**Air-driven slit valve actuator for a load lock door**

**Who needs it and why**
- Builders of CVD systems. A hinged door closes the wafer slot between load lock and process chamber. This unit turns the two roller arms that push the door shut.

**Interfaces (fixed)**
- Mounts on the upper face of the load lock floor, over an opening.
- Both arms turn on one axis, 22.5 mm above the floor. Their hubs have 7/16 inch square sockets, are 18 mm wide and stand 121 mm apart inside. Each has two 5.5 mm cross holes, 10 mm apart.
- Two 1/4 inch screws, 103 mm apart, 16 mm in front of the arm axis. Two 6.35 mm locating holes, 103 mm apart, 13.5 mm behind it.
- Flat sealing band: centre line 90 x 72 mm, corner radius 10 mm, from 54.7 mm in front of the axis to 17.3 mm behind.
- Air at 5.5 to 6.2 bar through 1/16 inch hose. No electric power.
- Some chambers hang one air fitting block on each side, by an 8-32 screw.

**Targets**
- At least 14 N m at the shut end, at 5.5 bar.
- Swing 25 to 32 degrees.
- Each arm pushes back with up to 300 N.
- Sideways float of the arms: 1 mm at most.
- Height: 42 mm above the floor, 120 mm below.
- Mass under 1.5 kg, for one-handed lifting.

**Duty and environment**
- One door cycle a minute. Any seals that wear are changed yearly on a bench, without a press.
- Load lock at 0.001 mbar, 15 to 80 °C, traces of process gas, no baking.
- Vacuum side: no brass, zinc, paint or trapped air.
- The door locks itself when shut and has its own opening springs.

**Volume and cost**
- 400 a year.
- Build cost under 600 US dollars.

# The design

**Torque under a low roof**

The arms need 14 N m at the shut end, at the lowest air pressure. I allow 3 N m for friction in the cylinder, seals and bearings, so the drive must make 17 N m.

The tidiest idea is a vane motor on the arm axis. The axis is 22.5 mm above the floor and the roof limit is 42 mm. In a round casing with a 3 mm wall, the vane can reach a radius of 16.5 mm. Around a 14 mm shaft and 80 mm long, one vane gives 0.55 N/mm² × 80 × (16.5² − 7²)/2 = 4.9 N m. Two vanes give 9.8 N m, which is still short.

So the force comes from below the floor, where there is 120 mm: an air cylinder pushes a crank on a cross shaft. A 25 mm bore gives 270 N at 5.5 bar and needs a 63 mm lever. Even at the smallest allowed swing, that lever and its longer stroke bring the unit to nearly 130 mm below the floor. A 32 mm bore gives 442 N and needs only 38 mm. I set the crank radius at 42.2 mm and place the cylinder so that its rod stands square to the crank at the shut end. The lever grows from 35.8 mm open to 42.2 mm shut, which puts the most torque where the door seal is squeezed.

The stroke is 20 mm, which turns the shaft 28.5°. From the same open position 15 mm gives about 22° and 25 mm about 35°, both outside the brief. I buy a compact double-acting cylinder. The door locks itself shut, so I add neither spring nor latch.

The crank pin's path rises 1.3 mm off a straight line. A fixed cylinder would need a slot in the crank, sliding under 500 N at every cycle. Instead the cylinder rocks 3.4° on a trunnion bar at its rear, and every pivot is a round pin in a bush.

**Two shaft ends through the vacuum wall**

I draw the unit upside down, with its mounting face up. The housing is a cup that covers the floor opening from the vacuum side. The crank works in its pocket, in room air, and only the shaft ends pass into vacuum.

Magnetic-fluid feedthroughs would seal those ends with little wear, but I expect a pair to eat most of the 600 dollars. One greased O-ring a side costs almost nothing and suits a slow rocking motion. I use a 14 x 2.65 ring between a 13.95 mm shaft and an 18 mm bore. The gap is 2.025 mm, so the squeeze is 23.6%, or 22.6% on the open side with the shaft pushed across its play. A second ring would trap air between the two and hide a failed ring from the leak test.

From the pocket outward each side has a thrust washer, a flanged bearing, the O-ring, a loose gland ring and a spiral retaining ring. The bearing sits right beside the seal, so I want no oil in it: turned PEEK, not oil-filled bronze. For a seal change the arms come off, the retaining ring is wound out, and gland and O-ring follow. No press fit is disturbed.

The shaft has to enter through these bores, so the crank cannot be part of it. The crank drops in from the open side, and two 10-32 screws draw it onto two flats. They lean 20° so that they pull against both. The crank's 47.2 mm saddle runs between washers 47.6 mm apart, which sets the end float at 0.4 mm.

The shaft is 17-4PH stainless. The arm squares are cut within its 13.95 mm round and run out in 20° ramps, so the O-rings slide on over them. The weakest section is at a cross hole. If one arm takes all 21 N m, the two strips beside the hole carry 21,100/8.2 = 2.6 kN on 29 mm² each, about 90 MPa on average. The peak at the hole's edge and its fatigue are not yet worked out.

At the shut end the crank pin dips just below the mounting face. The pocket therefore has two levels: a well 33.5 mm deep around the shaft and a shelf 11 mm deep in front. The clevis clears the shelf by 1.8 mm and the front wall by 1.1 mm.

The mass limit picks the housing material. The housing holds about 153 cm³: 0.41 kg in aluminium, 1.2 kg in stainless. Stainless would take the unit to about 2 kg. I use 6061-T6. The thinnest wall between air and vacuum is 3.2 mm, where the sloping lip passes the shelf's corner.

A 2.65 mm cord in a groove 3.3 mm wide and 2 mm deep seals the floor, squeezed 24.5%. Room air lifts the housing with about 6,400 mm² × 0.1 = 640 N. With the arms' push and torque tipping it about its front edge, the two 1/4 inch screws share (640 × 39 + 600 × 58 + 21,000)/42 = 1.9 kN, plus the seal's squeeze. Their preload is still to be worked out.

**Carrying the push back**

Two brackets take the trunnion's reaction straight back to the housing, so of the cylinder's thrust only its torque reaches the load lock floor. They lean rearward, roughly along the thrust. Each carries 250 N, and its front foot screw sees only about 210 N. Above 33 mm I thin them from 9.5 to 7.6 mm, which leaves 1.9 mm beside the rocking cylinder. One yoke would need split eyes. Two brackets can have closed eyes and slip onto the bar from each side. Each has an 8-32 hole at its tip for the air fitting block.

The trunnion bar bolts to the cylinder's rear face. The catalogue body has its lugs cut back there, so the bolts pull about 5 mm outside the supported face. I limit them to 1.5 N m.

**Four hundred a year**

At this volume I pay for no casting tools, and a casting's pores are a risk in a vacuum wall. The housing and brackets are milled from plate, the crank and clevis from bar. The shaft, trunnion bar, clevis pin, bearings and gland rings are turned. The housing asks for round pocket corners and for one 18 mm bore reamed through both walls, so that bearings and seals line up. The crank is 7075-T6, for fatigue at the root of its tongue. The cylinder, bushes, O-rings, retaining rings, thrust washers, locating pins, clips, screws and hose barbs are bought.

Assembly starts with the locating pins, then the bearings from inside the pocket, thrust washers, shaft and crank. O-rings, glands and retaining rings follow from outside. The cylinder, already fitted with barbs, trunnion bar and clevis, is pinned to the crank. The brackets slide onto the bar and are screwed down. The flange ring goes on last, looped over the brackets.

**Against the brief**

- Torque: 442 N × 42.2 mm = 18.7 N m, about 15.7 N m after my friction allowance. To be tested.
- Swing: met, 28.5°.
- Arm push: met in the bearings, open at the shaft's cross holes. The worst case is one arm pushing alone: the nearer bearing then carries 250 + 300 × 105.5/72 = 690 N, or 2.2 MPa, against about 100 MPa for PEEK.
- Float: met, 0.4 mm, and below 1 mm with the tolerances added up: six faces at 0.05 mm and two washers at under 0.1 mm make it 0.9 mm at most.
- Height: met, 37 mm above the floor and 105 mm below, over the tip screws.
- Mass: met, about 1.2 kg by adding up the parts.
- Interfaces: met in nominal size. The housing is 116 mm wide between arm hubs 121 mm apart. The locating pins' spacing is only held to ±0.3 mm and needs a closer tolerance to enter two 6.35 mm holes.
- Vacuum-side materials and trapped air: met. The pin holes are vented, and the only brass is in the hose barbs, in room air. For traces of process gas, the buyer must first name the gases.
- Tightness at 0.001 mbar and 15 to 80 °C: to be tested with helium. Cylinders of this kind are usually rated to 60 or 70 °C: I must work out how warm ours gets, or buy a heat-resistant version.
- A year at one cycle a minute: to be tested. The O-rings and the plastic clevis bushes, at 8 MPa, are what I would watch.
- Seal change without a press: met.
- Cost: not costed; quotes for 400 a year must settle it. The O-ring seals, the catalogue cylinder and the lack of tooling serve it.

Some weak spots remain. There is no second shaft seal behind the first. The trunnion bolts must not be overtightened. The bought cylinder needs two small bevels filed on its front lug by hand. The bracket has only 2.0 mm of metal in front of the pivot bush, and its press-fit stress needs a sum. The return stroke is weaker, 15 falling to 13 N m at 6 bar before friction, and relies on help from the door's springs, whose force I have to ask for.

design.py (build123d, millimetres) builds the pieces and their assembly, and ends with product, the parts list, where each made piece names the folder of its shop programs. Its other words: bodies: what moves as one, the first standing still; joins: how the copies of a body hold; joints: a tree, each at 0 in the pose drawn; holds_by: the pair that keeps a setting, or hand, or load; stops: copies that meet at the end of a range; loops: pins that close a linkage; order: each copy with the way it comes from, and how far; show: about six seconds of the product at work; stands: false if it is held, hung or bolted down; mounted: what a wall, door or bench holds; part_of: the larger machine; yearly: how many are made in a year; spec: the ratings, loads, sizes and flows of such a product; tolerances: datums, sizes and fits that matter, by piece.

FILE: design.py
"""Slit valve actuator of a CVD chamber: an air cylinder on trunnions rocks a vacuum-sealed cross shaft."""
from math import acos, asin, cos, degrees, dist, radians, sin, sqrt, tan

from build123d import *


# Unified threads: major diameter, pitch, tap drill, clearance hole
NO8, NO8_PITCH, NO8_CORE, NO8_CLEAR = 4.17, 0.794, 3.4, 4.6  # 8-32 UNC
NO10, NO10_PITCH, NO10_CORE, NO10_CLEAR = 4.83, 0.794, 4.1, 5.4  # 10-32 UNF
UNF516, UNF516_PITCH, UNF516_CLEAR = 7.94, 1.058, 8.2  # 5/16-24 UNF

CHAMFER, SHAFT_CHAMFER, PIN_CHAMFER = 0.4, 0.8, 0.3

# Housing
HOUSING_W, HOUSING_H, FRONT_Y, REAR_Y = 116, 37, -31, 20.5
BASE_W, BASE_H = 115, 19.5
LIP_W, LIP_Y, LIP_EDGE = 96.5, -58, 3.5
LIP_SLOPE = HOUSING_H - BASE_H - LIP_EDGE
POCKET_W, POCKET_FRONT, POCKET_REAR, POCKET_R = 51.6, -46, 14, 5.5
SHELF_Z, WELL_FRONT, WELL_Z = 26, -26, 3.5  # the pocket's two floors
GROOVE_X, GROOVE_FRONT, GROOVE_REAR, GROOVE_R = 45, -54.7, 17.3, 10  # centre line of the seal groove
CORD, GROOVE_W, GROOVE_DEPTH = 2.65, 3.3, 2  # O-ring ISO 3601 92.5 x 2.65, squeezed 25% on the load lock's floor
CORD_HUG = 0.1  # stretched over the inner wall, the ring stays in with the flange down; squeezed, it nearly spans the groove
MOUNT_X, MOUNT_Y, MOUNT_D = 51.5, -16, 7.1  # for 1/4 inch screws
DOWEL_Y, DOWEL_D, DOWEL_PROUD, DOWEL_DOME_R = 13.5, 6.35, 4, 1.8
DOWEL_L, DOWEL_PRESS, DOWEL_CHAMFER = 12.7, 0.02, 0.6
DOWEL_DEPTH, VENT_D = DOWEL_L - DOWEL_PROUD, 3  # the pin is driven home on the floor of a vented hole
FOOT_TAP, FOOT_DRILL = 9.8, 11.1  # blind: vacuum lies behind

# Cross shaft
SHAFT_Z, SHAFT_L, SHAFT_D, SHAFT_PLAY = 14.5, 159.5, 14, 0.05
SQUARE, SQUARE_L = 11.1, 20.5  # 7/16 inch squares for the roller arms
RAMP, RAMP_R = 20, 5.5  # the squares run out in ramps, over which the seals slide on
ARM_HOLES_X, ARM_HOLE_D = (64.5, 74.5), 5.5
SEAT_L = 48  # two flats under the crank

# Feedthroughs, from the pocket outward: thrust washer, bearing, O-ring, loose gland, retaining ring
SEAL_BORE, SEAL_ROOM = 18, 3.6  # for one greased O-ring ISO 3601 14 x 2.65 a side, squeezed 24%
SEAL_LEAD_D, SEAL_LEAD = 19.6, 30  # lead-in of the bore
BEARING_SPOT_D, BEARING_X = 21, POCKET_W / 2 + 0.5  # a spot face seats the flange clear of the pocket's corner
BEARING_FLANGE_D, BEARING_FLANGE_T, BEARING_PRESS = 20, 1.5, 0.08
BEARING_BORE = SHAFT_D + BEARING_PRESS  # closes to size when pressed in
GLAND_BORE, GLAND_D, GLAND_T, GLAND_NOSE_L = 14.4, 20.7, 1.5, 2.5
GLAND_PLAY, GLAND_END_PLAY = 0.1, 0.3  # it slips out for a change of the seal
RECESS_D, RETAINER_D, RETAINER_GROOVE_W, RETAINER_X = 21, 22, 1.1, BASE_W / 2 - 1.5  # groove to DIN 472
RETAINER_BORE, RETAINER_T = 18.2, 1  # a spiral ring has no lugs to meet the shaft
THRUST_T = 1
GLAND_X = RETAINER_X - RETAINER_T - GLAND_END_PLAY - GLAND_T
SEAL_X = GLAND_X - GLAND_NOSE_L - SEAL_ROOM / 2
BEARING_L = SEAL_X - SEAL_ROOM / 2 - BEARING_X

# Brackets; heights from the flange
BRACKET_X, FOOT_T, ARM_T, THICK_H = 35.4, 9.5, 7.6, 33.3
FOOT_FRONT, FOOT_REAR, FOOT_H, FOOT_R = -42.5, 9.8, 12.5, 1.6
FOOT_HOLES_Y = (-36.3, 3.3)
POST_FRONT, POST_REAR, KNEE_FRONT_H, KNEE_REAR_H, KNEE_R = -30, -3.5, 51.7, 41.7, 8
TIP_FRONT, TIP_REAR, BRACKET_H = 16.5, 38.5, 100
PIVOT_Y, PIVOT_H, TIP_SCREW_Y = 18.5, 90.5, 32.5
TIP_TAP, TIP_DRILL = 10, 12.5  # the tip screws hold the chamber's air fitting blocks, where it has them
PIVOT_D, PIVOT_BUSH_D, PIVOT_BUSH_L, PIVOT_FLANGE_D, PIVOT_FLANGE_T = 8, 12, 8, 16, 2

# Trunnion bar; flats from its axis
BAR_D, BAR_SEAT, BAR_BACK, BAR_END_PLAY = 12.7, 2.5, 5.3, 0.6
JOURNAL_L, JOURNAL_PLAY = 8, 0.05
BAR_L = 2 * (BRACKET_X - PIVOT_FLANGE_T) - ARM_T - BAR_END_PLAY

# Bought compact air cylinder with switch rails, of the SMC NCQ2 kind; lengths from its rear face
TILT, BODY_L, ROD_END = 27.5, 53.5, 66.2
BORE, STROKE = 32, 20
CORE_W, BODY_W = 38.6, 45
LUG_W, LUG_TIP, LUG_R, LUG_HOLE = 11.6, 29.7, 34 / sqrt(2), 5.5
RELIEF_L, RELIEF_R, RELIEF_AT = 13.5, 11, 30.2  # the lugs come cut back at both ends; the bolts span the gap, so 1.5 N m at most
BEVEL_L, BEVEL_H = 5, 2.1  # filed on the front lug at assembly
RAIL_W, RAIL_WALL, RAIL_GAP, RAIL_R = 8.4, 1.2, 4.6, 0.5  # T-slots for position switches
BOSS_W, BOSS_FACE, BOSS_ANGLE = 14, 27.5, -45
PORTS_Z, PORT_TAP, AIRWAY_D = (5.5, 42.8), 5.5, 2  # 10-32 UNF ports
MOUTH_D, COVER_BOSS_D, CLIP_Z, CLIP_T, CLIP_GROOVE_D = 34, 21, 49, 1.5, 36
ROD_D, ROD_FLATS, ROD_FLATS_L, ROD_FLATS_ANGLE, ROD_TIP_D, ROD_TAPER_L = 16, 14, 5, -15, 14.5, 2
ROD_TAP = 12  # 5/16-24 UNF
FLOOR_T, PISTON_L, AIR_ROOM, CYLINDER_PLAY = 3.5, 16, 4.5, 0.06  # of its inside, only the air rooms and end stops
COVER_Z = FLOOR_T + PISTON_L + STROKE

# Clevis and its pin; lengths from the rod's end
CLEVIS_W, CLEVIS_T, CLEVIS_L, FORK_W, FORK_ROOT, PIN_AT = 23.2, 13, 23.7, 13, 10, 17.6
CLEVIS_CBORE_D, CLEVIS_CBORE_DEPTH = 11.3, 4.2
PIN_D, PIN_PLAY, PIN_L = 6.35, 0.04, 26.8
EYE_D, EYE_FLANGE_D, EYE_FLANGE_T = 7.94, 9.5, 0.8  # 1/4 x 5/16 inch bushes, flange 3/8 x 1/32
E_RING_D, E_RING_T, E_GROOVE_D, E_GROOVE_W = 13.4, 0.64, 5.33, 0.74  # E-ring for a 1/4 inch shaft
E_GROOVE_X = CLEVIS_W / 2 + 0.1

# Crank; y and z from the shaft's axis
TONGUE_W, HUB_W, SHAFT_END_PLAY = 9.5, 44.5, 0.4
SADDLE_W = 2 * (BEARING_X - BEARING_FLANGE_T - THRUST_T) - SHAFT_END_PLAY
HUB_FRONT = [(-7, SQUARE / 2), (-8.1, 14), (-7.3, 17.8), (0, 23.4)]
HUB_REAR = [(5, 21), (11.5, 8), (11, -4.5)]
SADDLE_FRONT, SADDLE_TOP = 1, (6, 12.5)
CRANK_SCREW_X, CRANK_SCREW_LEAN, SCREW_FACE, SPOT_D = 16, 20, 14.3, 9
EYE_FACETS = [(-7, -2.9), (-7, 0), (-6.5, 2.8), (-5.6, 4.2), (-1.3, 7.2), (4.3, 5.3)]  # from the pin
CHIN_R = 5
NAPE, NAPE_R = (9.6, -3.2), 8  # from the pin: room for the clevis
TONGUE_ROOT_R = 3.2

# Fasteners and fittings
CAP_SCREW_L, TIP_SCREW_L, BOLT_L, CLEVIS_SCREW_L = 22.2, 9.5, 57.15, 15.9  # 7/8, 3/8, 2-1/4 and 5/8 inch
BUSH_PRESS, FORK_BUSH_L = 0.03, 4.76  # bushes are sold oversize for H7 seats
KNURL_R, KNURL_DEPTH = 1.5, 0.08
WASHER10_T, WASHER8_T, NUT_AF, NUT_T = 1.2, 1, 8.73, 3.3
BARB_THREAD_L, BARB_L, BARB_BORE, BARB_AF = 4, 10.8, 1.3, 6.35  # for 1/16 inch hose
GASKET_BORE, GASKET_D, GASKET_T = 4.9, 7, 0.5

# Linkage, as y and z
SHAFT_AT, PIVOT_AT = (0, SHAFT_Z), (PIVOT_Y, HOUSING_H + PIVOT_H)
REACH = BAR_SEAT + ROD_END + PIN_AT
ROD_WAY = (0, -sin(radians(TILT)), -cos(radians(TILT)))
PIN_Y, PIN_Z = PIVOT_AT[0] + REACH * ROD_WAY[1], PIVOT_AT[1] + REACH * ROD_WAY[2]
EYE_AT = (PIN_Y, PIN_Z - SHAFT_Z)
CRANK_R, SPAN = dist(SHAFT_AT, (PIN_Y, PIN_Z)), dist(SHAFT_AT, PIVOT_AT)

SIDES = (-1, 1)
MOUNT_HOLES = [(side * MOUNT_X, MOUNT_Y) for side in SIDES]
DOWEL_HOLES = [(side * MOUNT_X, DOWEL_Y) for side in SIDES]
FOOT_HOLES = [(side * BRACKET_X, y) for side in SIDES for y in FOOT_HOLES_Y]
CRANK_SCREWS = [Rot(X=-CRANK_SCREW_LEAN) * Pos(side * CRANK_SCREW_X, 0, SCREW_FACE) for side in SIDES]
PORTS = [Rot(Z=BOSS_ANGLE) * Location((BOSS_FACE, 0, z), (0, 90, 0)) for z in PORTS_Z]
UP, DOWN = (Align.CENTER, Align.CENTER, Align.MIN), (Align.CENTER, Align.CENTER, Align.MAX)


def corner(a, b, opposite):
    """The angle between sides a and b of a triangle."""
    return degrees(acos((a * a + b * b - opposite * opposite) / (2 * a * b)))


SWING = corner(SPAN, CRANK_R, REACH + STROKE) - corner(SPAN, CRANK_R, REACH)  # 28.5 degrees
ROCK = corner(SPAN, REACH + STROKE, CRANK_R) - corner(SPAN, REACH, CRANK_R)


def rim(part, end):
    """The outer edge at the lower (0) or upper (-1) end of a round piece."""
    return part.faces().sort_by(Axis.Z)[end].outer_wire().edges()


def facing_in(x, y, z):
    """A left and a right place at x from the middle, each with its z axis toward the middle."""
    return [Location((side * x, y, z), (0, -90 * side, 0)) for side in SIDES]


def ring(bore, outside, length, z=0):
    with BuildPart() as part:
        with BuildSketch(Plane.XY.offset(z)):
            Circle(outside / 2)
            Circle(bore / 2, mode=Mode.SUBTRACT)
        extrude(amount=length)
    return part.part


def make_housing():
    with BuildPart() as housing:
        with Locations((0, (FRONT_Y + REAR_Y) / 2, BASE_H)):
            Box(BASE_W, REAR_Y - FRONT_Y, BASE_H, align=DOWN)
            Box(HOUSING_W, REAR_Y - FRONT_Y, HOUSING_H - BASE_H, align=UP)
        with Locations((0, (LIP_Y + FRONT_Y) / 2, BASE_H)):
            Box(LIP_W, FRONT_Y - LIP_Y, HOUSING_H - BASE_H, align=UP)
        chamfer(housing.edges().group_by(Axis.Y)[0].sort_by(Axis.Z)[0], LIP_SLOPE)
        flange = Plane.XY.offset(HOUSING_H)
        for front, floor in ((POCKET_FRONT, SHELF_Z), (WELL_FRONT, WELL_Z)):
            with BuildSketch(flange), Locations((0, (front + POCKET_REAR) / 2)):
                RectangleRounded(POCKET_W, POCKET_REAR - front, POCKET_R)
            extrude(amount=floor - HOUSING_H, mode=Mode.SUBTRACT)
        with BuildSketch(flange), Locations((0, (GROOVE_FRONT + GROOVE_REAR) / 2)):
            for grow, mode in ((GROOVE_W, Mode.ADD), (-GROOVE_W, Mode.SUBTRACT)):
                RectangleRounded(2 * GROOVE_X + grow, GROOVE_REAR - GROOVE_FRONT + grow, GROOVE_R + grow / 2, mode=mode)
        extrude(amount=-GROOVE_DEPTH, mode=Mode.SUBTRACT)
        with Locations(flange):
            with Locations(*MOUNT_HOLES):
                Hole(MOUNT_D / 2)
            with Locations(*DOWEL_HOLES):
                Hole((DOWEL_D - DOWEL_PRESS) / 2, DOWEL_DEPTH)
                Hole(VENT_D / 2)
            with Locations(*FOOT_HOLES):
                Hole(NO10 / 2, FOOT_TAP)
                Hole(NO10_CORE / 2, FOOT_DRILL)
        lead_l = (SEAL_LEAD_D - SEAL_BORE) / 2 / tan(radians(SEAL_LEAD))
        with BuildSketch(Plane.XY.offset(SHAFT_Z)):  # the bores of the feedthroughs
            Polygon((0, 0), (HOUSING_W / 2, 0), (HOUSING_W / 2, RECESS_D / 2), (GLAND_X, RECESS_D / 2),
                    (GLAND_X, SEAL_LEAD_D / 2), (GLAND_X - lead_l, SEAL_BORE / 2), (0, SEAL_BORE / 2), align=None)
            Rectangle(BEARING_X, BEARING_SPOT_D / 2, align=Align.MIN)
            with Locations((RETAINER_X, 0)):
                Rectangle(RETAINER_GROOVE_W, RETAINER_D / 2, align=(Align.MAX, Align.MIN))
            mirror(about=Plane.YZ)
        revolve(axis=Axis((0, *SHAFT_AT), (1, 0, 0)), mode=Mode.SUBTRACT)
    return housing.part


def make_cross_shaft():
    end, half = SHAFT_L / 2, SQUARE / 2
    root = (end - SQUARE_L, half)
    with BuildPart() as shaft:
        Cylinder((SHAFT_D - SHAFT_PLAY) / 2, SHAFT_L, rotation=(0, 90, 0))
        chamfer(shaft.edges().filter_by(GeomType.CIRCLE), SHAFT_CHAMFER)
        with BuildSketch(Plane.XY, Plane.XZ) as flats:  # for the roller arms
            Polygon(root, (end, half), (end, SQUARE), (root[0] - half / tan(radians(RAMP)), SQUARE), align=None)
            fillet(flats.vertices().sort_by_distance(root)[0], RAMP_R)
            mirror(about=Plane.XZ)
            mirror(about=Plane.YZ)
        extrude(amount=half, both=True, mode=Mode.SUBTRACT)
        with Locations((0, 0, SQUARE), (0, SQUARE, 0)):
            Box(SEAT_L, SQUARE, SQUARE, mode=Mode.SUBTRACT)
        with Locations(*[(side * x, 0) for side in SIDES for x in ARM_HOLES_X]):
            Hole(ARM_HOLE_D / 2)
        with Locations(*CRANK_SCREWS):
            Hole(NO10 / 2)
    return shaft.part


def make_shaft_bearing():
    with BuildPart() as bearing:
        Cylinder((SEAL_BORE + BEARING_PRESS) / 2, BEARING_L, align=DOWN)
        chamfer(rim(bearing, 0), CHAMFER)
        Cylinder(BEARING_FLANGE_D / 2, BEARING_FLANGE_T, align=UP)
        Hole(BEARING_BORE / 2)
    return bearing.part


def make_gland_ring():
    with BuildPart() as gland:
        Cylinder((SEAL_BORE - GLAND_PLAY) / 2, GLAND_NOSE_L, align=UP)
        Cylinder(GLAND_D / 2, GLAND_T, align=DOWN)
        Hole(GLAND_BORE / 2)
    return gland.part


def make_crank():
    half = SQUARE / 2
    seat = [(half, HUB_REAR[2][1]), (half, half)]  # the screws draw it on two flats of the shaft
    eye = [(EYE_AT[0] + y, EYE_AT[1] + z) for y, z in [*EYE_FACETS, NAPE]]
    with BuildPart() as crank:
        with BuildSketch(Plane.YZ):
            Polygon(*HUB_FRONT, *HUB_REAR, *seat, align=None)
        extrude(amount=HUB_W / 2, both=True)
        with BuildSketch(Plane.YZ):  # the saddle runs between the thrust washers
            Polygon((SADDLE_FRONT, half), (SADDLE_FRONT, SADDLE_TOP[1]), SADDLE_TOP, *HUB_REAR[1:], *seat, align=None)
        extrude(amount=SADDLE_W / 2, both=True)
        with BuildSketch(Plane.YZ) as tongue:
            Polygon(*HUB_FRONT[1:3], *eye, HUB_REAR[0], align=None)
            for at, radius in ((HUB_FRONT[2], TONGUE_ROOT_R), (eye[0], CHIN_R), (eye[-1], NAPE_R)):
                fillet(tongue.vertices().sort_by_distance(at)[0], radius)
        extrude(amount=TONGUE_W / 2, both=True)
        with Locations(Plane.YZ), Locations(EYE_AT):
            Hole(EYE_D / 2)
        with Locations(*CRANK_SCREWS):
            Hole(NO10_CLEAR / 2)
            Cylinder(SPOT_D / 2, SCREW_FACE, align=UP, mode=Mode.SUBTRACT)
    return crank.part


def make_bracket():
    with BuildPart() as bracket:
        with BuildSketch(Plane.YZ) as side:
            Polygon((FOOT_FRONT, 0), (FOOT_REAR, 0), (FOOT_REAR, FOOT_H), (POST_REAR, FOOT_H), (POST_REAR, KNEE_REAR_H),
                    (TIP_REAR, KNEE_REAR_H + TIP_REAR - POST_REAR), (TIP_REAR, BRACKET_H), (TIP_FRONT, BRACKET_H),
                    (POST_FRONT, KNEE_FRONT_H), (POST_FRONT, FOOT_H), (FOOT_FRONT, FOOT_H), align=None)
            for at, radius in (((POST_FRONT, FOOT_H), FOOT_R), ((POST_REAR, FOOT_H), FOOT_R), ((POST_REAR, KNEE_REAR_H), KNEE_R)):
                fillet(side.vertices().sort_by_distance(at)[0], radius)
            with Locations((PIVOT_Y, PIVOT_H)):
                Circle(PIVOT_BUSH_D / 2, mode=Mode.SUBTRACT)
        extrude(amount=FOOT_T / 2, both=True)
        with Locations((0, 0, THICK_H)), GridLocations(2 * ARM_T, 0, 2, 1):
            Box(ARM_T, BRACKET_H, BRACKET_H, align=UP, mode=Mode.SUBTRACT)
        with Locations(*[(0, y) for y in FOOT_HOLES_Y]):
            Cylinder(NO10_CLEAR / 2, FOOT_H, align=UP, mode=Mode.SUBTRACT)
        with Locations((0, TIP_SCREW_Y, BRACKET_H)):
            Hole(NO8 / 2, TIP_TAP)
            Hole(NO8_CORE / 2, TIP_DRILL)
    return bracket.part


def make_trunnion_bar():
    with BuildPart() as bar:
        Cylinder((PIVOT_D - JOURNAL_PLAY) / 2, BAR_L + 2 * JOURNAL_L, rotation=(0, 90, 0))
        chamfer(bar.edges().filter_by(GeomType.CIRCLE), CHAMFER)
        Cylinder(BAR_D / 2, BAR_L, rotation=(0, 90, 0))
        with Locations((0, 0, BAR_SEAT + BAR_D / 2), (0, 0, -BAR_BACK - BAR_D / 2)):  # flats for the cylinder and the nuts
            Box(BAR_L, BAR_D, BAR_D, mode=Mode.SUBTRACT)
        with GridLocations(2 * LUG_R, 0, 2, 1):
            Hole(NO8_CLEAR / 2)
    return bar.part


def make_clevis():
    with BuildPart() as clevis:
        Box(CLEVIS_W, CLEVIS_T, CLEVIS_L, align=UP)
        with Locations((0, 0, FORK_ROOT)):
            Box(FORK_W, CLEVIS_T, CLEVIS_L, align=UP, mode=Mode.SUBTRACT)
            CounterBoreHole(UNF516_CLEAR / 2, CLEVIS_CBORE_D / 2, CLEVIS_CBORE_DEPTH)
        with Locations(Plane.YZ), Locations((0, PIN_AT)):
            Hole(EYE_D / 2)
    return clevis.part


def make_clevis_pin():
    with BuildPart() as pin:
        Cylinder((PIN_D - PIN_PLAY) / 2, PIN_L)
        chamfer(pin.edges().filter_by(GeomType.CIRCLE), PIN_CHAMFER)
        for start in (E_GROOVE_X, -E_GROOVE_X - E_GROOVE_W):
            add(ring(E_GROOVE_D, PIN_D, E_GROOVE_W, start), mode=Mode.SUBTRACT)
    return pin.part


# Bought parts, to their catalogue sizes

def make_cylinder_body():
    rail_h, outward = (BODY_W - CORE_W) / 2, (Align.MIN, Align.CENTER)
    with BuildPart() as body:
        with BuildSketch():
            Rectangle(2 * LUG_TIP, LUG_W)
            Rectangle(LUG_W, 2 * LUG_TIP)
            Rectangle(BODY_W, BODY_W, rotation=45, mode=Mode.INTERSECT)
            Rectangle(CORE_W, CORE_W, rotation=45)
            with PolarLocations(CORE_W / 2, 3, BOSS_ANGLE + 90, 270):
                RectangleRounded(2 * rail_h, RAIL_W, RAIL_R)
                Rectangle(rail_h - RAIL_WALL, RAIL_W - 2 * RAIL_WALL, align=outward, mode=Mode.SUBTRACT)
                Rectangle(rail_h, RAIL_GAP, align=outward, mode=Mode.SUBTRACT)
            Rectangle(BOSS_FACE, BOSS_W, rotation=BOSS_ANGLE, align=outward)
        extrude(amount=BODY_L)
        with BuildSketch(Plane.XY, Plane.XY.offset(BODY_L - RELIEF_L)), PolarLocations(RELIEF_AT, 4):
            Circle(RELIEF_R)
        extrude(amount=RELIEF_L, mode=Mode.SUBTRACT)
        with BuildSketch(Plane.YZ.shift_origin((0, 0, BODY_L / 2))):
            end = BODY_L / 2 - RELIEF_L
            Polygon((LUG_TIP, end - BEVEL_L), (LUG_TIP, end), (LUG_TIP - BEVEL_H, end), align=None)
            mirror(about=Plane.XZ)
        extrude(amount=LUG_W / 2, both=True, mode=Mode.SUBTRACT)
        with PolarLocations(LUG_R, 4):
            Hole(LUG_HOLE / 2)
        with Locations((0, 0, BODY_L)):
            CounterBoreHole(BORE / 2, MOUTH_D / 2, BODY_L - COVER_Z - AIR_ROOM, BODY_L - FLOOR_T)
        with Locations((0, 0, CLIP_Z)):
            Cylinder(CLIP_GROOVE_D / 2, CLIP_T, align=UP, mode=Mode.SUBTRACT)
        with Locations(*PORTS):
            Hole(NO10 / 2, PORT_TAP)
            Hole(AIRWAY_D / 2, BOSS_FACE / 2)
    return body.part


def make_rod_cover():
    with BuildPart() as cover:
        for outside, start, end in ((COVER_BOSS_D, COVER_Z, BODY_L), (MOUTH_D, COVER_Z + AIR_ROOM, CLIP_Z)):
            add(ring(ROD_D + CYLINDER_PLAY, outside, end - start, start))
    return cover.part


def make_piston_rod():
    with BuildPart() as rod:
        with Locations((0, 0, FLOOR_T)):
            Cylinder(ROD_D / 2, ROD_END - ROD_TAPER_L - FLOOR_T, align=UP)
        with Locations((0, 0, FLOOR_T + AIR_ROOM)):
            Cylinder((BORE - CYLINDER_PLAY) / 2, PISTON_L - AIR_ROOM, align=UP)
        with Locations((0, 0, ROD_END)):
            Cone(ROD_D / 2, ROD_TIP_D / 2, ROD_TAPER_L, align=DOWN)
            with GridLocations(2 * ROD_FLATS, 0, 2, 1):
                Box(ROD_FLATS, ROD_D, ROD_FLATS_L, align=DOWN, mode=Mode.SUBTRACT)
            Hole(UNF516 / 2, ROD_TAP)
    return rod.part


def make_cap_screw(d, length, head_d, head_h, key, knurls=0):
    with BuildPart() as screw:
        Cylinder(head_d / 2, head_h, align=UP)
        Cylinder(d / 2, length, align=DOWN)
        chamfer(rim(screw, 0) + rim(screw, -1), CHAMFER)
        with BuildSketch(Plane.XY.offset(head_h)):
            RegularPolygon(key / 2, 6, major_radius=False)
        extrude(amount=-0.6 * head_h, mode=Mode.SUBTRACT)
        if knurls:  # shallow flutes for the rolled knurl
            with BuildSketch(), PolarLocations(head_d / 2 + KNURL_R - KNURL_DEPTH, knurls):
                Circle(KNURL_R)
            extrude(amount=0.8 * head_h, mode=Mode.SUBTRACT)
    return screw.part


def make_split_ring(bore, outside, thickness):
    """A lock washer or spiral retaining ring, with its slanting gap."""
    with BuildPart() as washer:
        add(ring(bore, outside, thickness))
        with Locations(Location((0, outside / 2, thickness / 2), (0, 30, 0))):
            Box(0.3, outside / 2, 4 * thickness, mode=Mode.SUBTRACT)
    return washer.part


def make_nut():
    with BuildPart() as nut:
        Cylinder(NUT_AF / 2 + 0.7, NUT_T, align=UP)
        chamfer(nut.edges().filter_by(GeomType.CIRCLE), 0.75)
        with BuildSketch():
            RegularPolygon(NUT_AF / 2, 6, major_radius=False)
        extrude(amount=NUT_T, mode=Mode.INTERSECT)
        Hole(NO8 / 2)
    return nut.part


def make_locating_pin():
    with BuildPart() as pin:
        Cylinder(DOWEL_D / 2, DOWEL_L, align=DOWN)
        fillet(rim(pin, -1), DOWEL_DOME_R)
        chamfer(rim(pin, 0), DOWEL_CHAMFER)
    return pin.part


def make_flanged_bush(bore, outside, length, flange_d, flange_t):
    with BuildPart() as bush:
        Cylinder(outside / 2, length - flange_t, align=DOWN)
        Cylinder(flange_d / 2, flange_t, align=UP)
        chamfer(rim(bush, 0) + rim(bush, -1), 0.2 * flange_t)
        Hole(bore / 2)
    return bush.part


def make_shaft_seal():
    with BuildPart() as seal:
        Torus((SHAFT_D + SEAL_BORE) / 4, CORD / 2)  # round and midway between shaft and bore, which squeeze it
    return seal.part


def make_flange_seal():
    inset = (GROOVE_W - CORD) / 2 + CORD_HUG
    with BuildPart() as seal:
        with BuildSketch(mode=Mode.PRIVATE) as loop:
            RectangleRounded(2 * (GROOVE_X - inset), GROOVE_REAR - GROOVE_FRONT - 2 * inset, GROOVE_R - inset)
        with BuildSketch(Plane.XZ), Locations((GROOVE_X - inset, 0)):
            Circle(CORD / 2)
        sweep(path=loop.wire())
    return seal.part


def make_circlip(width=3.3, lug=5.4, gap=6.6, hole=2.5):
    outer = CLIP_GROOVE_D / 2
    reach = outer - lug + hole
    turn = degrees(asin((gap / 2 + hole) / reach))
    with BuildPart() as clip:
        with BuildSketch():
            Circle(outer)
            with Locations((0, -0.2 * width)):
                Circle(outer - 0.8 * width, mode=Mode.SUBTRACT)
            with PolarLocations(reach, 2, -90 - turn, 4 * turn):
                RectangleRounded(2 * hole, 2 * hole, 1)
                Circle(hole / 2, mode=Mode.SUBTRACT)
            Circle(outer, mode=Mode.INTERSECT)
            Rectangle(gap, 2 * outer, align=(Align.CENTER, Align.MAX), mode=Mode.SUBTRACT)
        extrude(amount=CLIP_T)
    return clip.part


def make_e_ring():
    with BuildPart() as clip:
        with BuildSketch():
            Circle(E_RING_D / 2)
            Circle(E_GROOVE_D / 2, mode=Mode.SUBTRACT)
            with PolarLocations(E_GROOVE_D / 2, 2, 35, 220):
                Circle(0.3 * E_GROOVE_D, mode=Mode.SUBTRACT)
            Trapezoid(0.55 * E_RING_D, E_RING_D / 2, 76, align=(Align.CENTER, Align.MAX), mode=Mode.SUBTRACT)
        extrude(amount=E_RING_T / 2, both=True)
    return clip.part


def make_hose_barb(hex_h=2.8, stem_d=2, barb_d=2.6, barb_l=2.5):
    with BuildPart() as barb:
        with BuildSketch():
            RegularPolygon(BARB_AF / 2, 6, major_radius=False)
        extrude(amount=hex_h)
        Cylinder(NO10 / 2, BARB_THREAD_L, align=DOWN)
        Cylinder(stem_d / 2, BARB_L, align=UP)
        with Locations((0, 0, BARB_L), (0, 0, BARB_L - barb_l)):
            Cone(barb_d / 2, stem_d / 2, barb_l, align=DOWN)
        Hole(BARB_BORE / 2)
    return barb.part


SHAFT = Location((0, *SHAFT_AT))
TRUNNION = Location((0, *PIVOT_AT), (180 - TILT, 0, 0))
BARREL = TRUNNION * Pos(Z=BAR_SEAT)
CLEVIS = BARREL * Pos(Z=ROD_END)
BARBS = [BARREL * port * Pos(Z=GASKET_T) for port in PORTS]

if __name__ == "__main__":
    bracket, bearing, shaft_seal, gland = make_bracket(), make_shaft_bearing(), make_shaft_seal(), make_gland_ring()
    dowel, nut, e_ring, barb = make_locating_pin(), make_nut(), make_e_ring(), make_hose_barb()
    retainer = make_split_ring(RETAINER_BORE, RETAINER_D, RETAINER_T)
    thrust_washer, gasket = ring(SHAFT_D, BEARING_FLANGE_D, THRUST_T), ring(GASKET_BORE, GASKET_D, GASKET_T)
    pivot_bush = make_flanged_bush(PIVOT_D, PIVOT_BUSH_D + BUSH_PRESS, PIVOT_BUSH_L, PIVOT_FLANGE_D, PIVOT_FLANGE_T)
    fork_bush = make_flanged_bush(PIN_D, EYE_D + BUSH_PRESS, FORK_BUSH_L, EYE_FLANGE_D, EYE_FLANGE_T)
    crank_bush = make_flanged_bush(PIN_D, EYE_D + BUSH_PRESS, TONGUE_W, EYE_FLANGE_D, EYE_FLANGE_T)
    washer10, washer8 = make_split_ring(5, 8.5, WASHER10_T), make_split_ring(4.3, 7.4, WASHER8_T)
    cap_screw = make_cap_screw(NO10, CAP_SCREW_L, 7.92, NO10, 3.97, knurls=24)
    tip_screw, bolt = (make_cap_screw(NO8, length, 6.86, NO8, 3.57, knurls=20) for length in (TIP_SCREW_L, BOLT_L))
    clevis_screw = make_cap_screw(UNF516, CLEVIS_SCREW_L, 11.1, 4, 3.97)
    screws = [Pos(x, y, HOUSING_H + FOOT_H) for x, y in FOOT_HOLES] + [SHAFT * place for place in CRANK_SCREWS]
    tips = [Pos(side * BRACKET_X, TIP_SCREW_Y, HOUSING_H + BRACKET_H) for side in SIDES]

    assembly = Compound(children=[
        Location() * make_housing(),  # Housing-1
        Pos(0, (GROOVE_FRONT + GROOVE_REAR) / 2, HOUSING_H - GROOVE_DEPTH + CORD / 2) * make_flange_seal(),  # Flange O-ring-1
        *[Pos(x, y, HOUSING_H + DOWEL_PROUD) * dowel for x, y in DOWEL_HOLES],  # Locating pin
        *[place * bearing for place in facing_in(BEARING_X, *SHAFT_AT)],  # Shaft bearing
        *[place * shaft_seal for place in facing_in(SEAL_X, *SHAFT_AT)],  # Shaft O-ring
        *[place * gland for place in facing_in(GLAND_X, *SHAFT_AT)],  # Gland ring
        *[place * retainer for place in facing_in(RETAINER_X, *SHAFT_AT)],  # Retaining ring
        *[place * thrust_washer for place in facing_in(BEARING_X - BEARING_FLANGE_T, *SHAFT_AT)],  # Thrust washer
        SHAFT * make_cross_shaft(),  # Cross shaft-1
        SHAFT * make_crank(),  # Crank-1
        Location((-TONGUE_W / 2, PIN_Y, PIN_Z), (0, -90, 0)) * crank_bush,  # Crank bush-1
        *[Pos(side * BRACKET_X, 0, HOUSING_H) * bracket for side in SIDES],  # Bracket
        *[place * washer10 for place in screws],  # Large lock washer
        *[place * Pos(Z=WASHER10_T) * cap_screw for place in screws],  # Cap screw
        *[place * pivot_bush for place in facing_in(BRACKET_X - ARM_T / 2, *PIVOT_AT)],  # Pivot bush
        *[place * washer8 for place in tips],  # Small lock washer
        *[place * Pos(Z=WASHER8_T) * tip_screw for place in tips],  # Tip screw
        TRUNNION * make_trunnion_bar(),  # Trunnion bar-1
        BARREL * make_cylinder_body(),  # Cylinder body-1
        BARREL * make_rod_cover(),  # Rod cover-1
        BARREL * Location((0, 0, CLIP_Z), (0, 0, 180)) * make_circlip(),  # Circlip-1
        BARREL * Rot(Z=ROD_FLATS_ANGLE) * make_piston_rod(),  # Piston rod-1
        *[BARREL * Pos(side * LUG_R, 0, BODY_L - RELIEF_L) * bolt for side in SIDES],  # Cylinder bolt
        *[TRUNNION * Pos(side * LUG_R, 0, -BAR_BACK - WASHER8_T) * washer8 for side in SIDES],  # Small lock washer
        *[TRUNNION * Pos(side * LUG_R, 0, -BAR_BACK - WASHER8_T - NUT_T) * nut for side in SIDES],  # Nut
        *[BARREL * port * gasket for port in PORTS],  # Port gasket
        *[place * barb for place in BARBS],  # Hose barb
        CLEVIS * make_clevis(),  # Clevis-1
        CLEVIS * Pos(Z=FORK_ROOT - CLEVIS_CBORE_DEPTH) * clevis_screw,  # Clevis screw-1
        *[place * fork_bush for place in facing_in(FORK_W / 2, PIN_Y, PIN_Z)],  # Clevis bush
        Location((0, PIN_Y, PIN_Z), (0, 90, 0)) * make_clevis_pin(),  # Clevis pin-1
        *[place * Rot(Z=180) * e_ring for place in facing_in(E_GROOVE_X + E_GROOVE_W / 2, PIN_Y, PIN_Z)],  # E-ring
    ])


def copies(name, *numbers):
    return [f"{name}-{n}" for n in numbers or (1, 2)]


def thread(male, d, pitch, start, end):
    return [{"male": male, "d": d, "pitch": pitch, "from": [0, 0, start], "to": [0, 0, end]}]


def made(folder, material, finish, **more):
    return {"folder": folder, "material": material, "finish": finish, **more}


def bought(name, grams, material="stainless steel", finish="stainless steel", **more):
    return {"bought": name, "grams": grams, "material": material, "finish": finish, **more}


def put(names, way, travel):
    return {"put": [names] if isinstance(names, str) else names, "from": list(way), "travel": travel}


def from_outside(name, travel):
    return [put(copy, (side, 0, 0), travel) for side, copy in zip(SIDES, copies(name))]


def from_inside(name, travel, way_out):
    return [{"put": [copy], "path": [[-side * travel, 0, 0], way_out]} for side, copy in zip(SIDES, copies(name))]


ABOVE, BEHIND, X_AXIS = (0, 0, 1), [-v for v in ROD_WAY], [1, 0, 0]
CYLINDER = "compact air cylinder 32 x 20, double acting, magnet and switch rails, rod 16 with inside thread 5/16-24, 10 bar"
THRUST = 480  # newtons at 6 bar; it pulls with 360
ROOMS = [BARREL * Pos(0, BORE / 2 - 1.5, z) for z in PORTS_Z]  # the air behind and before the piston

product = {
    "name": "CVD chamber slit valve actuator",
    "yearly": 400,
    "part_of": "load lock of a CVD system",
    "stands": False, "mounted": ["Housing-1"],
    "pieces": {
        "Housing": made("housing", "aluminium 6061-T6", "aluminium"),
        "Bracket": made("bracket", "aluminium 6061-T6", "aluminium"),
        "Cross shaft": made("cross_shaft", "stainless steel 17-4PH", "stainless steel"),  # bar as sold, aged H1150
        "Shaft bearing": made("shaft_bearing", "PEEK", "#8f8a7c plastic"),
        "Gland ring": made("gland_ring", "aluminium 6061-T6", "aluminium"),
        "Crank": made("crank", "aluminium 7075-T6", "aluminium"),
        "Trunnion bar": made("trunnion_bar", "stainless steel 17-4PH", "stainless steel"),  # bar as sold, aged H1150
        "Clevis": made("clevis", "aluminium 6061-T6", "aluminium"),
        "Clevis pin": made("clevis_pin", "stainless steel 303", "stainless steel"),
        "Flange O-ring": bought("O-ring ISO 3601 92.5 x 2.65, FKM", 3, "rubber FKM", "#6e451c rubber"),
        "Shaft O-ring": bought("O-ring ISO 3601 14 x 2.65, FKM", 0.5, "rubber FKM", "#6e451c rubber"),
        "Retaining ring": bought("spiral retaining ring for a 21 bore, groove 22 x 1.1, stainless", 0.9, flexible=True),
        "Cylinder body": bought(CYLINDER, 145, "aluminium", "#7b7a5e anodised aluminium", threads=[
            {"male": False, "d": NO10, "pitch": NO10_PITCH, "from": list(port.position), "to": list((port * Pos(Z=-PORT_TAP)).position)}
            for port in PORTS]),
        "Rod cover": bought(CYLINDER, 15, "aluminium", "#55575a anodised aluminium"),
        "Circlip": bought(CYLINDER, 3, "spring steel", "blackened steel"),
        "Piston rod": bought(CYLINDER, 100, "steel", "chrome", threads=thread(False, UNF516, UNF516_PITCH, ROD_END, ROD_END - ROD_TAP)),
        "Hose barb": bought("hose barb fitting 10-32 UNF, hose 1/16 inch, brass", 1.5, "brass", "brass",
                            threads=thread(True, NO10, NO10_PITCH, 0, -BARB_THREAD_L)),
        "Port gasket": bought("sealing washer for 10-32 fittings, nylon", 0.01, "PA6", "white plastic"),
        "Pivot bush": bought("flanged sintered bush 8 x 12 x 8, flange 16 x 2", 4.5, "sintered bronze", "bronze"),
        "Crank bush": bought("flanged bronze bush 1/4 x 5/16 x 3/8 inch", 1.3, "sintered bronze", "bronze"),
        "Clevis bush": bought("flanged plain bush 1/4 x 5/16 x 3/16 inch, plastic", 0.1, "PA6", "dark grey plastic"),
        "Thrust washer": bought("shim ring DIN 988 14 x 20 x 1, stainless", 1.3),
        "Locating pin": bought("dowel pin 1/4 x 1/2 inch, domed, stainless", 3),
        "E-ring": bought("E-clip retaining ring for a 1/4 inch shaft, stainless", 0.4, flexible=True),
        "Cap screw": bought("socket cap screw 10-32 UNF x 7/8 inch", 4.5, threads=thread(True, NO10, NO10_PITCH, 0, -CAP_SCREW_L)),
        "Tip screw": bought("socket cap screw 8-32 UNC x 3/8 inch", 1.8, threads=thread(True, NO8, NO8_PITCH, 0, -TIP_SCREW_L)),
        "Cylinder bolt": bought("socket cap screw 8-32 UNC x 2-1/4 inch", 6.7, threads=thread(True, NO8, NO8_PITCH, -BOLT_L / 2, -BOLT_L)),
        "Clevis screw": bought("low head socket cap screw 5/16-24 UNF x 5/8 inch, thread lock", 8,
                               threads=thread(True, UNF516, UNF516_PITCH, 0, -CLEVIS_SCREW_L)),
        "Nut": bought("hexagon nut 8-32 UNC", 1.3, threads=thread(False, NO8, NO8_PITCH, 0, NUT_T)),
        "Large lock washer": bought("spring lock washer No. 10", 0.3),
        "Small lock washer": bought("spring lock washer No. 8", 0.2),
    },
    "bodies": {
        "frame": ["Housing-1"],
        "shaft": ["Cross shaft-1", "Crank-1", "Crank bush-1", *copies("Cap screw", 5, 6), *copies("Large lock washer", 5, 6)],
        "barrel": ["Cylinder body-1", "Trunnion bar-1", *copies("Cylinder bolt"), *copies("Small lock washer", 3, 4), *copies("Nut"),
                   *copies("Port gasket"), *copies("Hose barb"), "Rod cover-1", "Circlip-1"],
        "rod": ["Piston rod-1", "Clevis-1", "Clevis screw-1", *copies("Clevis bush"), "Clevis pin-1", *copies("E-ring")],
    },
    "joins": [
        *[[copy, "Housing-1", "press"] for name in ("Locating pin", "Shaft bearing") for copy in copies(name)],
        *[[clip, "Housing-1", "snap"] for clip in copies("Retaining ring")],
        *[[bush, bracket, "press"] for bush, bracket in zip(copies("Pivot bush"), copies("Bracket"))],
        *[[bush, "Clevis-1", "press"] for bush in copies("Clevis bush")],
        *[[clip, "Clevis pin-1", "snap"] for clip in copies("E-ring")],
        ["Flange O-ring-1", "Housing-1", "press"],
        ["Crank bush-1", "Crank-1", "press"],
    ],
    "joints": [
        {"name": "rock", "type": "hinge", "on": "frame", "moves": "barrel", "at": [0, *PIVOT_AT], "axis": X_AXIS, "range": [-ROCK, 0]},
        {"name": "stroke", "type": "slide", "on": "barrel", "moves": "rod", "at": [0, PIN_Y, PIN_Z], "axis": ROD_WAY,
         "range": [0, STROKE], "holds_by": ["Piston rod-1", "Cylinder body-1"]},  # by its seals' friction; in use, air holds each end
        {"name": "swing", "type": "hinge", "on": "frame", "moves": "shaft", "at": [0, *SHAFT_AT], "axis": X_AXIS, "range": [0, SWING]},
    ],
    "loops": [{"between": ["rod", "shaft"], "at": [0, PIN_Y, PIN_Z], "axis": X_AXIS}],
    "stops": [{"joint": "stroke", "at": 0, "between": ["Piston rod-1", "Cylinder body-1"]},
              {"joint": "stroke", "at": STROKE, "between": ["Piston rod-1", "Rod cover-1"]}],
    "order": [
        {"put": ["Housing-1"]},
        put(copies("Locating pin"), ABOVE, 15),
        *from_inside("Shaft bearing", 25, [0, 0, 40]),
        put(copies("Thrust washer"), ABOVE, 40),
        put("Cross shaft-1", X_AXIS, 145),
        {"group": "crank", "steps": [{"put": ["Crank-1"]}, put("Crank bush-1", (-1, 0, 0), 30)]},
        put("@crank", ABOVE, 40),
        *[put(copies(name, 5, 6), CRANK_SCREWS[0].z_axis.direction, 40) for name in ("Large lock washer", "Cap screw")],
        # the seals follow the shaft, so the crank's flats and tapped holes never meet them
        *from_outside("Shaft O-ring", 35), *from_outside("Gland ring", 35), *from_outside("Retaining ring", 35),
        {"group": "clevis", "steps": [{"put": ["Clevis-1"]}, put("Clevis screw-1", ROD_WAY, 40), *from_inside("Clevis bush", 4.5, [0, -20, 0])]},
        {"group": "cylinder", "steps": [
            {"put": ["Cylinder body-1", "Rod cover-1", "Circlip-1", "Piston rod-1"]},
            put(copies("Port gasket"), BARBS[0].z_axis.direction, 10), put(copies("Hose barb"), BARBS[0].z_axis.direction, 10),
            put("Trunnion bar-1", BEHIND, 10), put(copies("Cylinder bolt"), ROD_WAY, 75),
            put(copies("Small lock washer", 3, 4), BEHIND, 15), put(copies("Nut"), BEHIND, 15), put("@clevis", ROD_WAY, 15)]},
        put("@cylinder", BEHIND, 30),
        put("Clevis pin-1", X_AXIS, 30),
        put(copies("E-ring"), (0, -1, 0), 15),
        *[{"group": f"bracket-{n}", "steps": [{"put": [f"Bracket-{n}"]}, put(f"Pivot bush-{n}", (-side, 0, 0), 10),
                                              put(f"Small lock washer-{n}", ABOVE, 5), put(f"Tip screw-{n}", ABOVE, 25)]}
          for n, side in enumerate(SIDES, 1)],
        *from_outside("@bracket", 30),
        put(copies("Large lock washer", 1, 2, 3, 4), ABOVE, 5),
        {"put": copies("Cap screw", 2, 4), "path": [[0, 0, 23], [0, 45, 0]]},
        put(copies("Cap screw", 1, 3), ABOVE, 25),
        put("Flange O-ring-1", ABOVE, 115),  # looped over the leaning brackets
    ],
    "show": [{"move": {"stroke": STROKE}, "seconds": 1.5}, {"move": {"stroke": 0}, "seconds": 1.5}] * 2,
    "tolerances": {
        "Housing": {"general": "ISO 2768-mK", "datums": [[MOUNT_X, 0, HOUSING_H]],
                    "features": [*[{"at": [side * SEAL_X, *SHAFT_AT], "size": "H7", "ra": 0.8} for side in SIDES],
                                 *[{"at": [side * BEARING_X, BEARING_FLANGE_D / 2, SHAFT_Z], "place": 0.05} for side in SIDES],
                                 {"at": [GROOVE_X, 0, HOUSING_H - GROOVE_DEPTH], "place": 0.05, "ra": 0.8},
                                 *[{"at": [x, y, HOUSING_H - DOWEL_DEPTH / 2], "size": "H6"} for x, y in DOWEL_HOLES]]},
        "Cross shaft": {"features": [{"at": [SEAL_X, 0, (SHAFT_D - SHAFT_PLAY) / 2], "size": "h6", "ra": 0.4}]},
        "Shaft bearing": {"datums": [[0, (SEAL_BORE + BEARING_FLANGE_D) / 4, 0]],
                          "features": [{"at": [0, (SEAL_BORE + BEARING_PRESS) / 2, -BEARING_L / 2], "size": "h7"},
                                       {"at": [0, BEARING_BORE / 2, -BEARING_L / 2], "size": "H7", "ra": 0.8},
                                       {"at": [0, SEAL_BORE / 2, BEARING_FLANGE_T], "place": 0.05}]},
        "Gland ring": {"features": [{"at": [0, (SEAL_BORE - GLAND_PLAY) / 2, GLAND_NOSE_L / 2], "size": "h9"},
                                    {"at": [0, GLAND_BORE / 2, 0], "size": "H10"}]},
        "Crank": {"features": [{"at": [0, *EYE_AT], "size": "H7"},
                               *[{"at": [side * SADDLE_W / 2, SHAFT_D / 2, SHAFT_D / 2], "place": 0.05} for side in SIDES]]},
        "Bracket": {"features": [{"at": [0, PIVOT_Y, PIVOT_H], "size": "H7"}]},
        "Trunnion bar": {"features": [{"at": [side * (BAR_L + JOURNAL_L) / 2, (PIVOT_D - JOURNAL_PLAY) / 2, 0], "size": "h8", "ra": 0.8}
                                      for side in SIDES]},
        "Clevis": {"features": [{"at": [side * (FORK_W + CLEVIS_W) / 4, 0, PIN_AT], "size": "H7"} for side in SIDES]},
        "Clevis pin": {"features": [{"at": [0, (PIN_D - PIN_PLAY) / 2, 0], "size": "h7", "ra": 0.4}]},
    },
    "spec": {
        "size": [SHAFT_L, None, 142], "grams": 1150, "bar": 6, "mbar": 0.001, "range_c": [15, 80], "celsius": [15, 80],
        "vacuum": ["Housing-1", "Cross shaft-1", "Flange O-ring-1",
                   *[copy for name in ("Locating pin", "Shaft O-ring", "Gland ring", "Retaining ring") for copy in copies(name)]],
        "mates": [["Housing-1", f"holes {2 * MOUNT_X:g}"], ["Housing-1", "O-ring flange on the load lock floor", [0, MOUNT_Y, HOUSING_H], ABOVE],
                  *[["Cross shaft-1", "7/16 inch square for a roller arm", [side * SHAFT_L / 2, *SHAFT_AT], [side, 0, 0]] for side in SIDES],
                  *[[copy, "barb for 1/16 inch hose"] for copy in copies("Hose barb")]],
        # 15 N m at the shut end, where the door's seal is squeezed. The lever grows from 36 to 42 mm: before friction,
        # 17 to 20 N m while it shuts, and 15 to 13 N m on the way back, when the door opens by its own springs
        "work": [{"drive": "stroke", "by": "fluid", "out": "swing", "travel": 28, "newtons": 15000, "rated": THRUST}],
        "loads": [{"in": "Cylinder body-1", "bar": 10}, {"joint": "stroke", "newtons": THRUST}, {"joint": "swing", "newton_metres": 20}],
        "flows": [{"of": "air", "bar": 6, "in": list((barb * Pos(Z=BARB_L - 1)).position), "out": list(room.position), "bore": 1.2,
                   "open": {"stroke": start}} for barb, room, start in zip(BARBS, ROOMS, (0, STROKE))],
    },
}
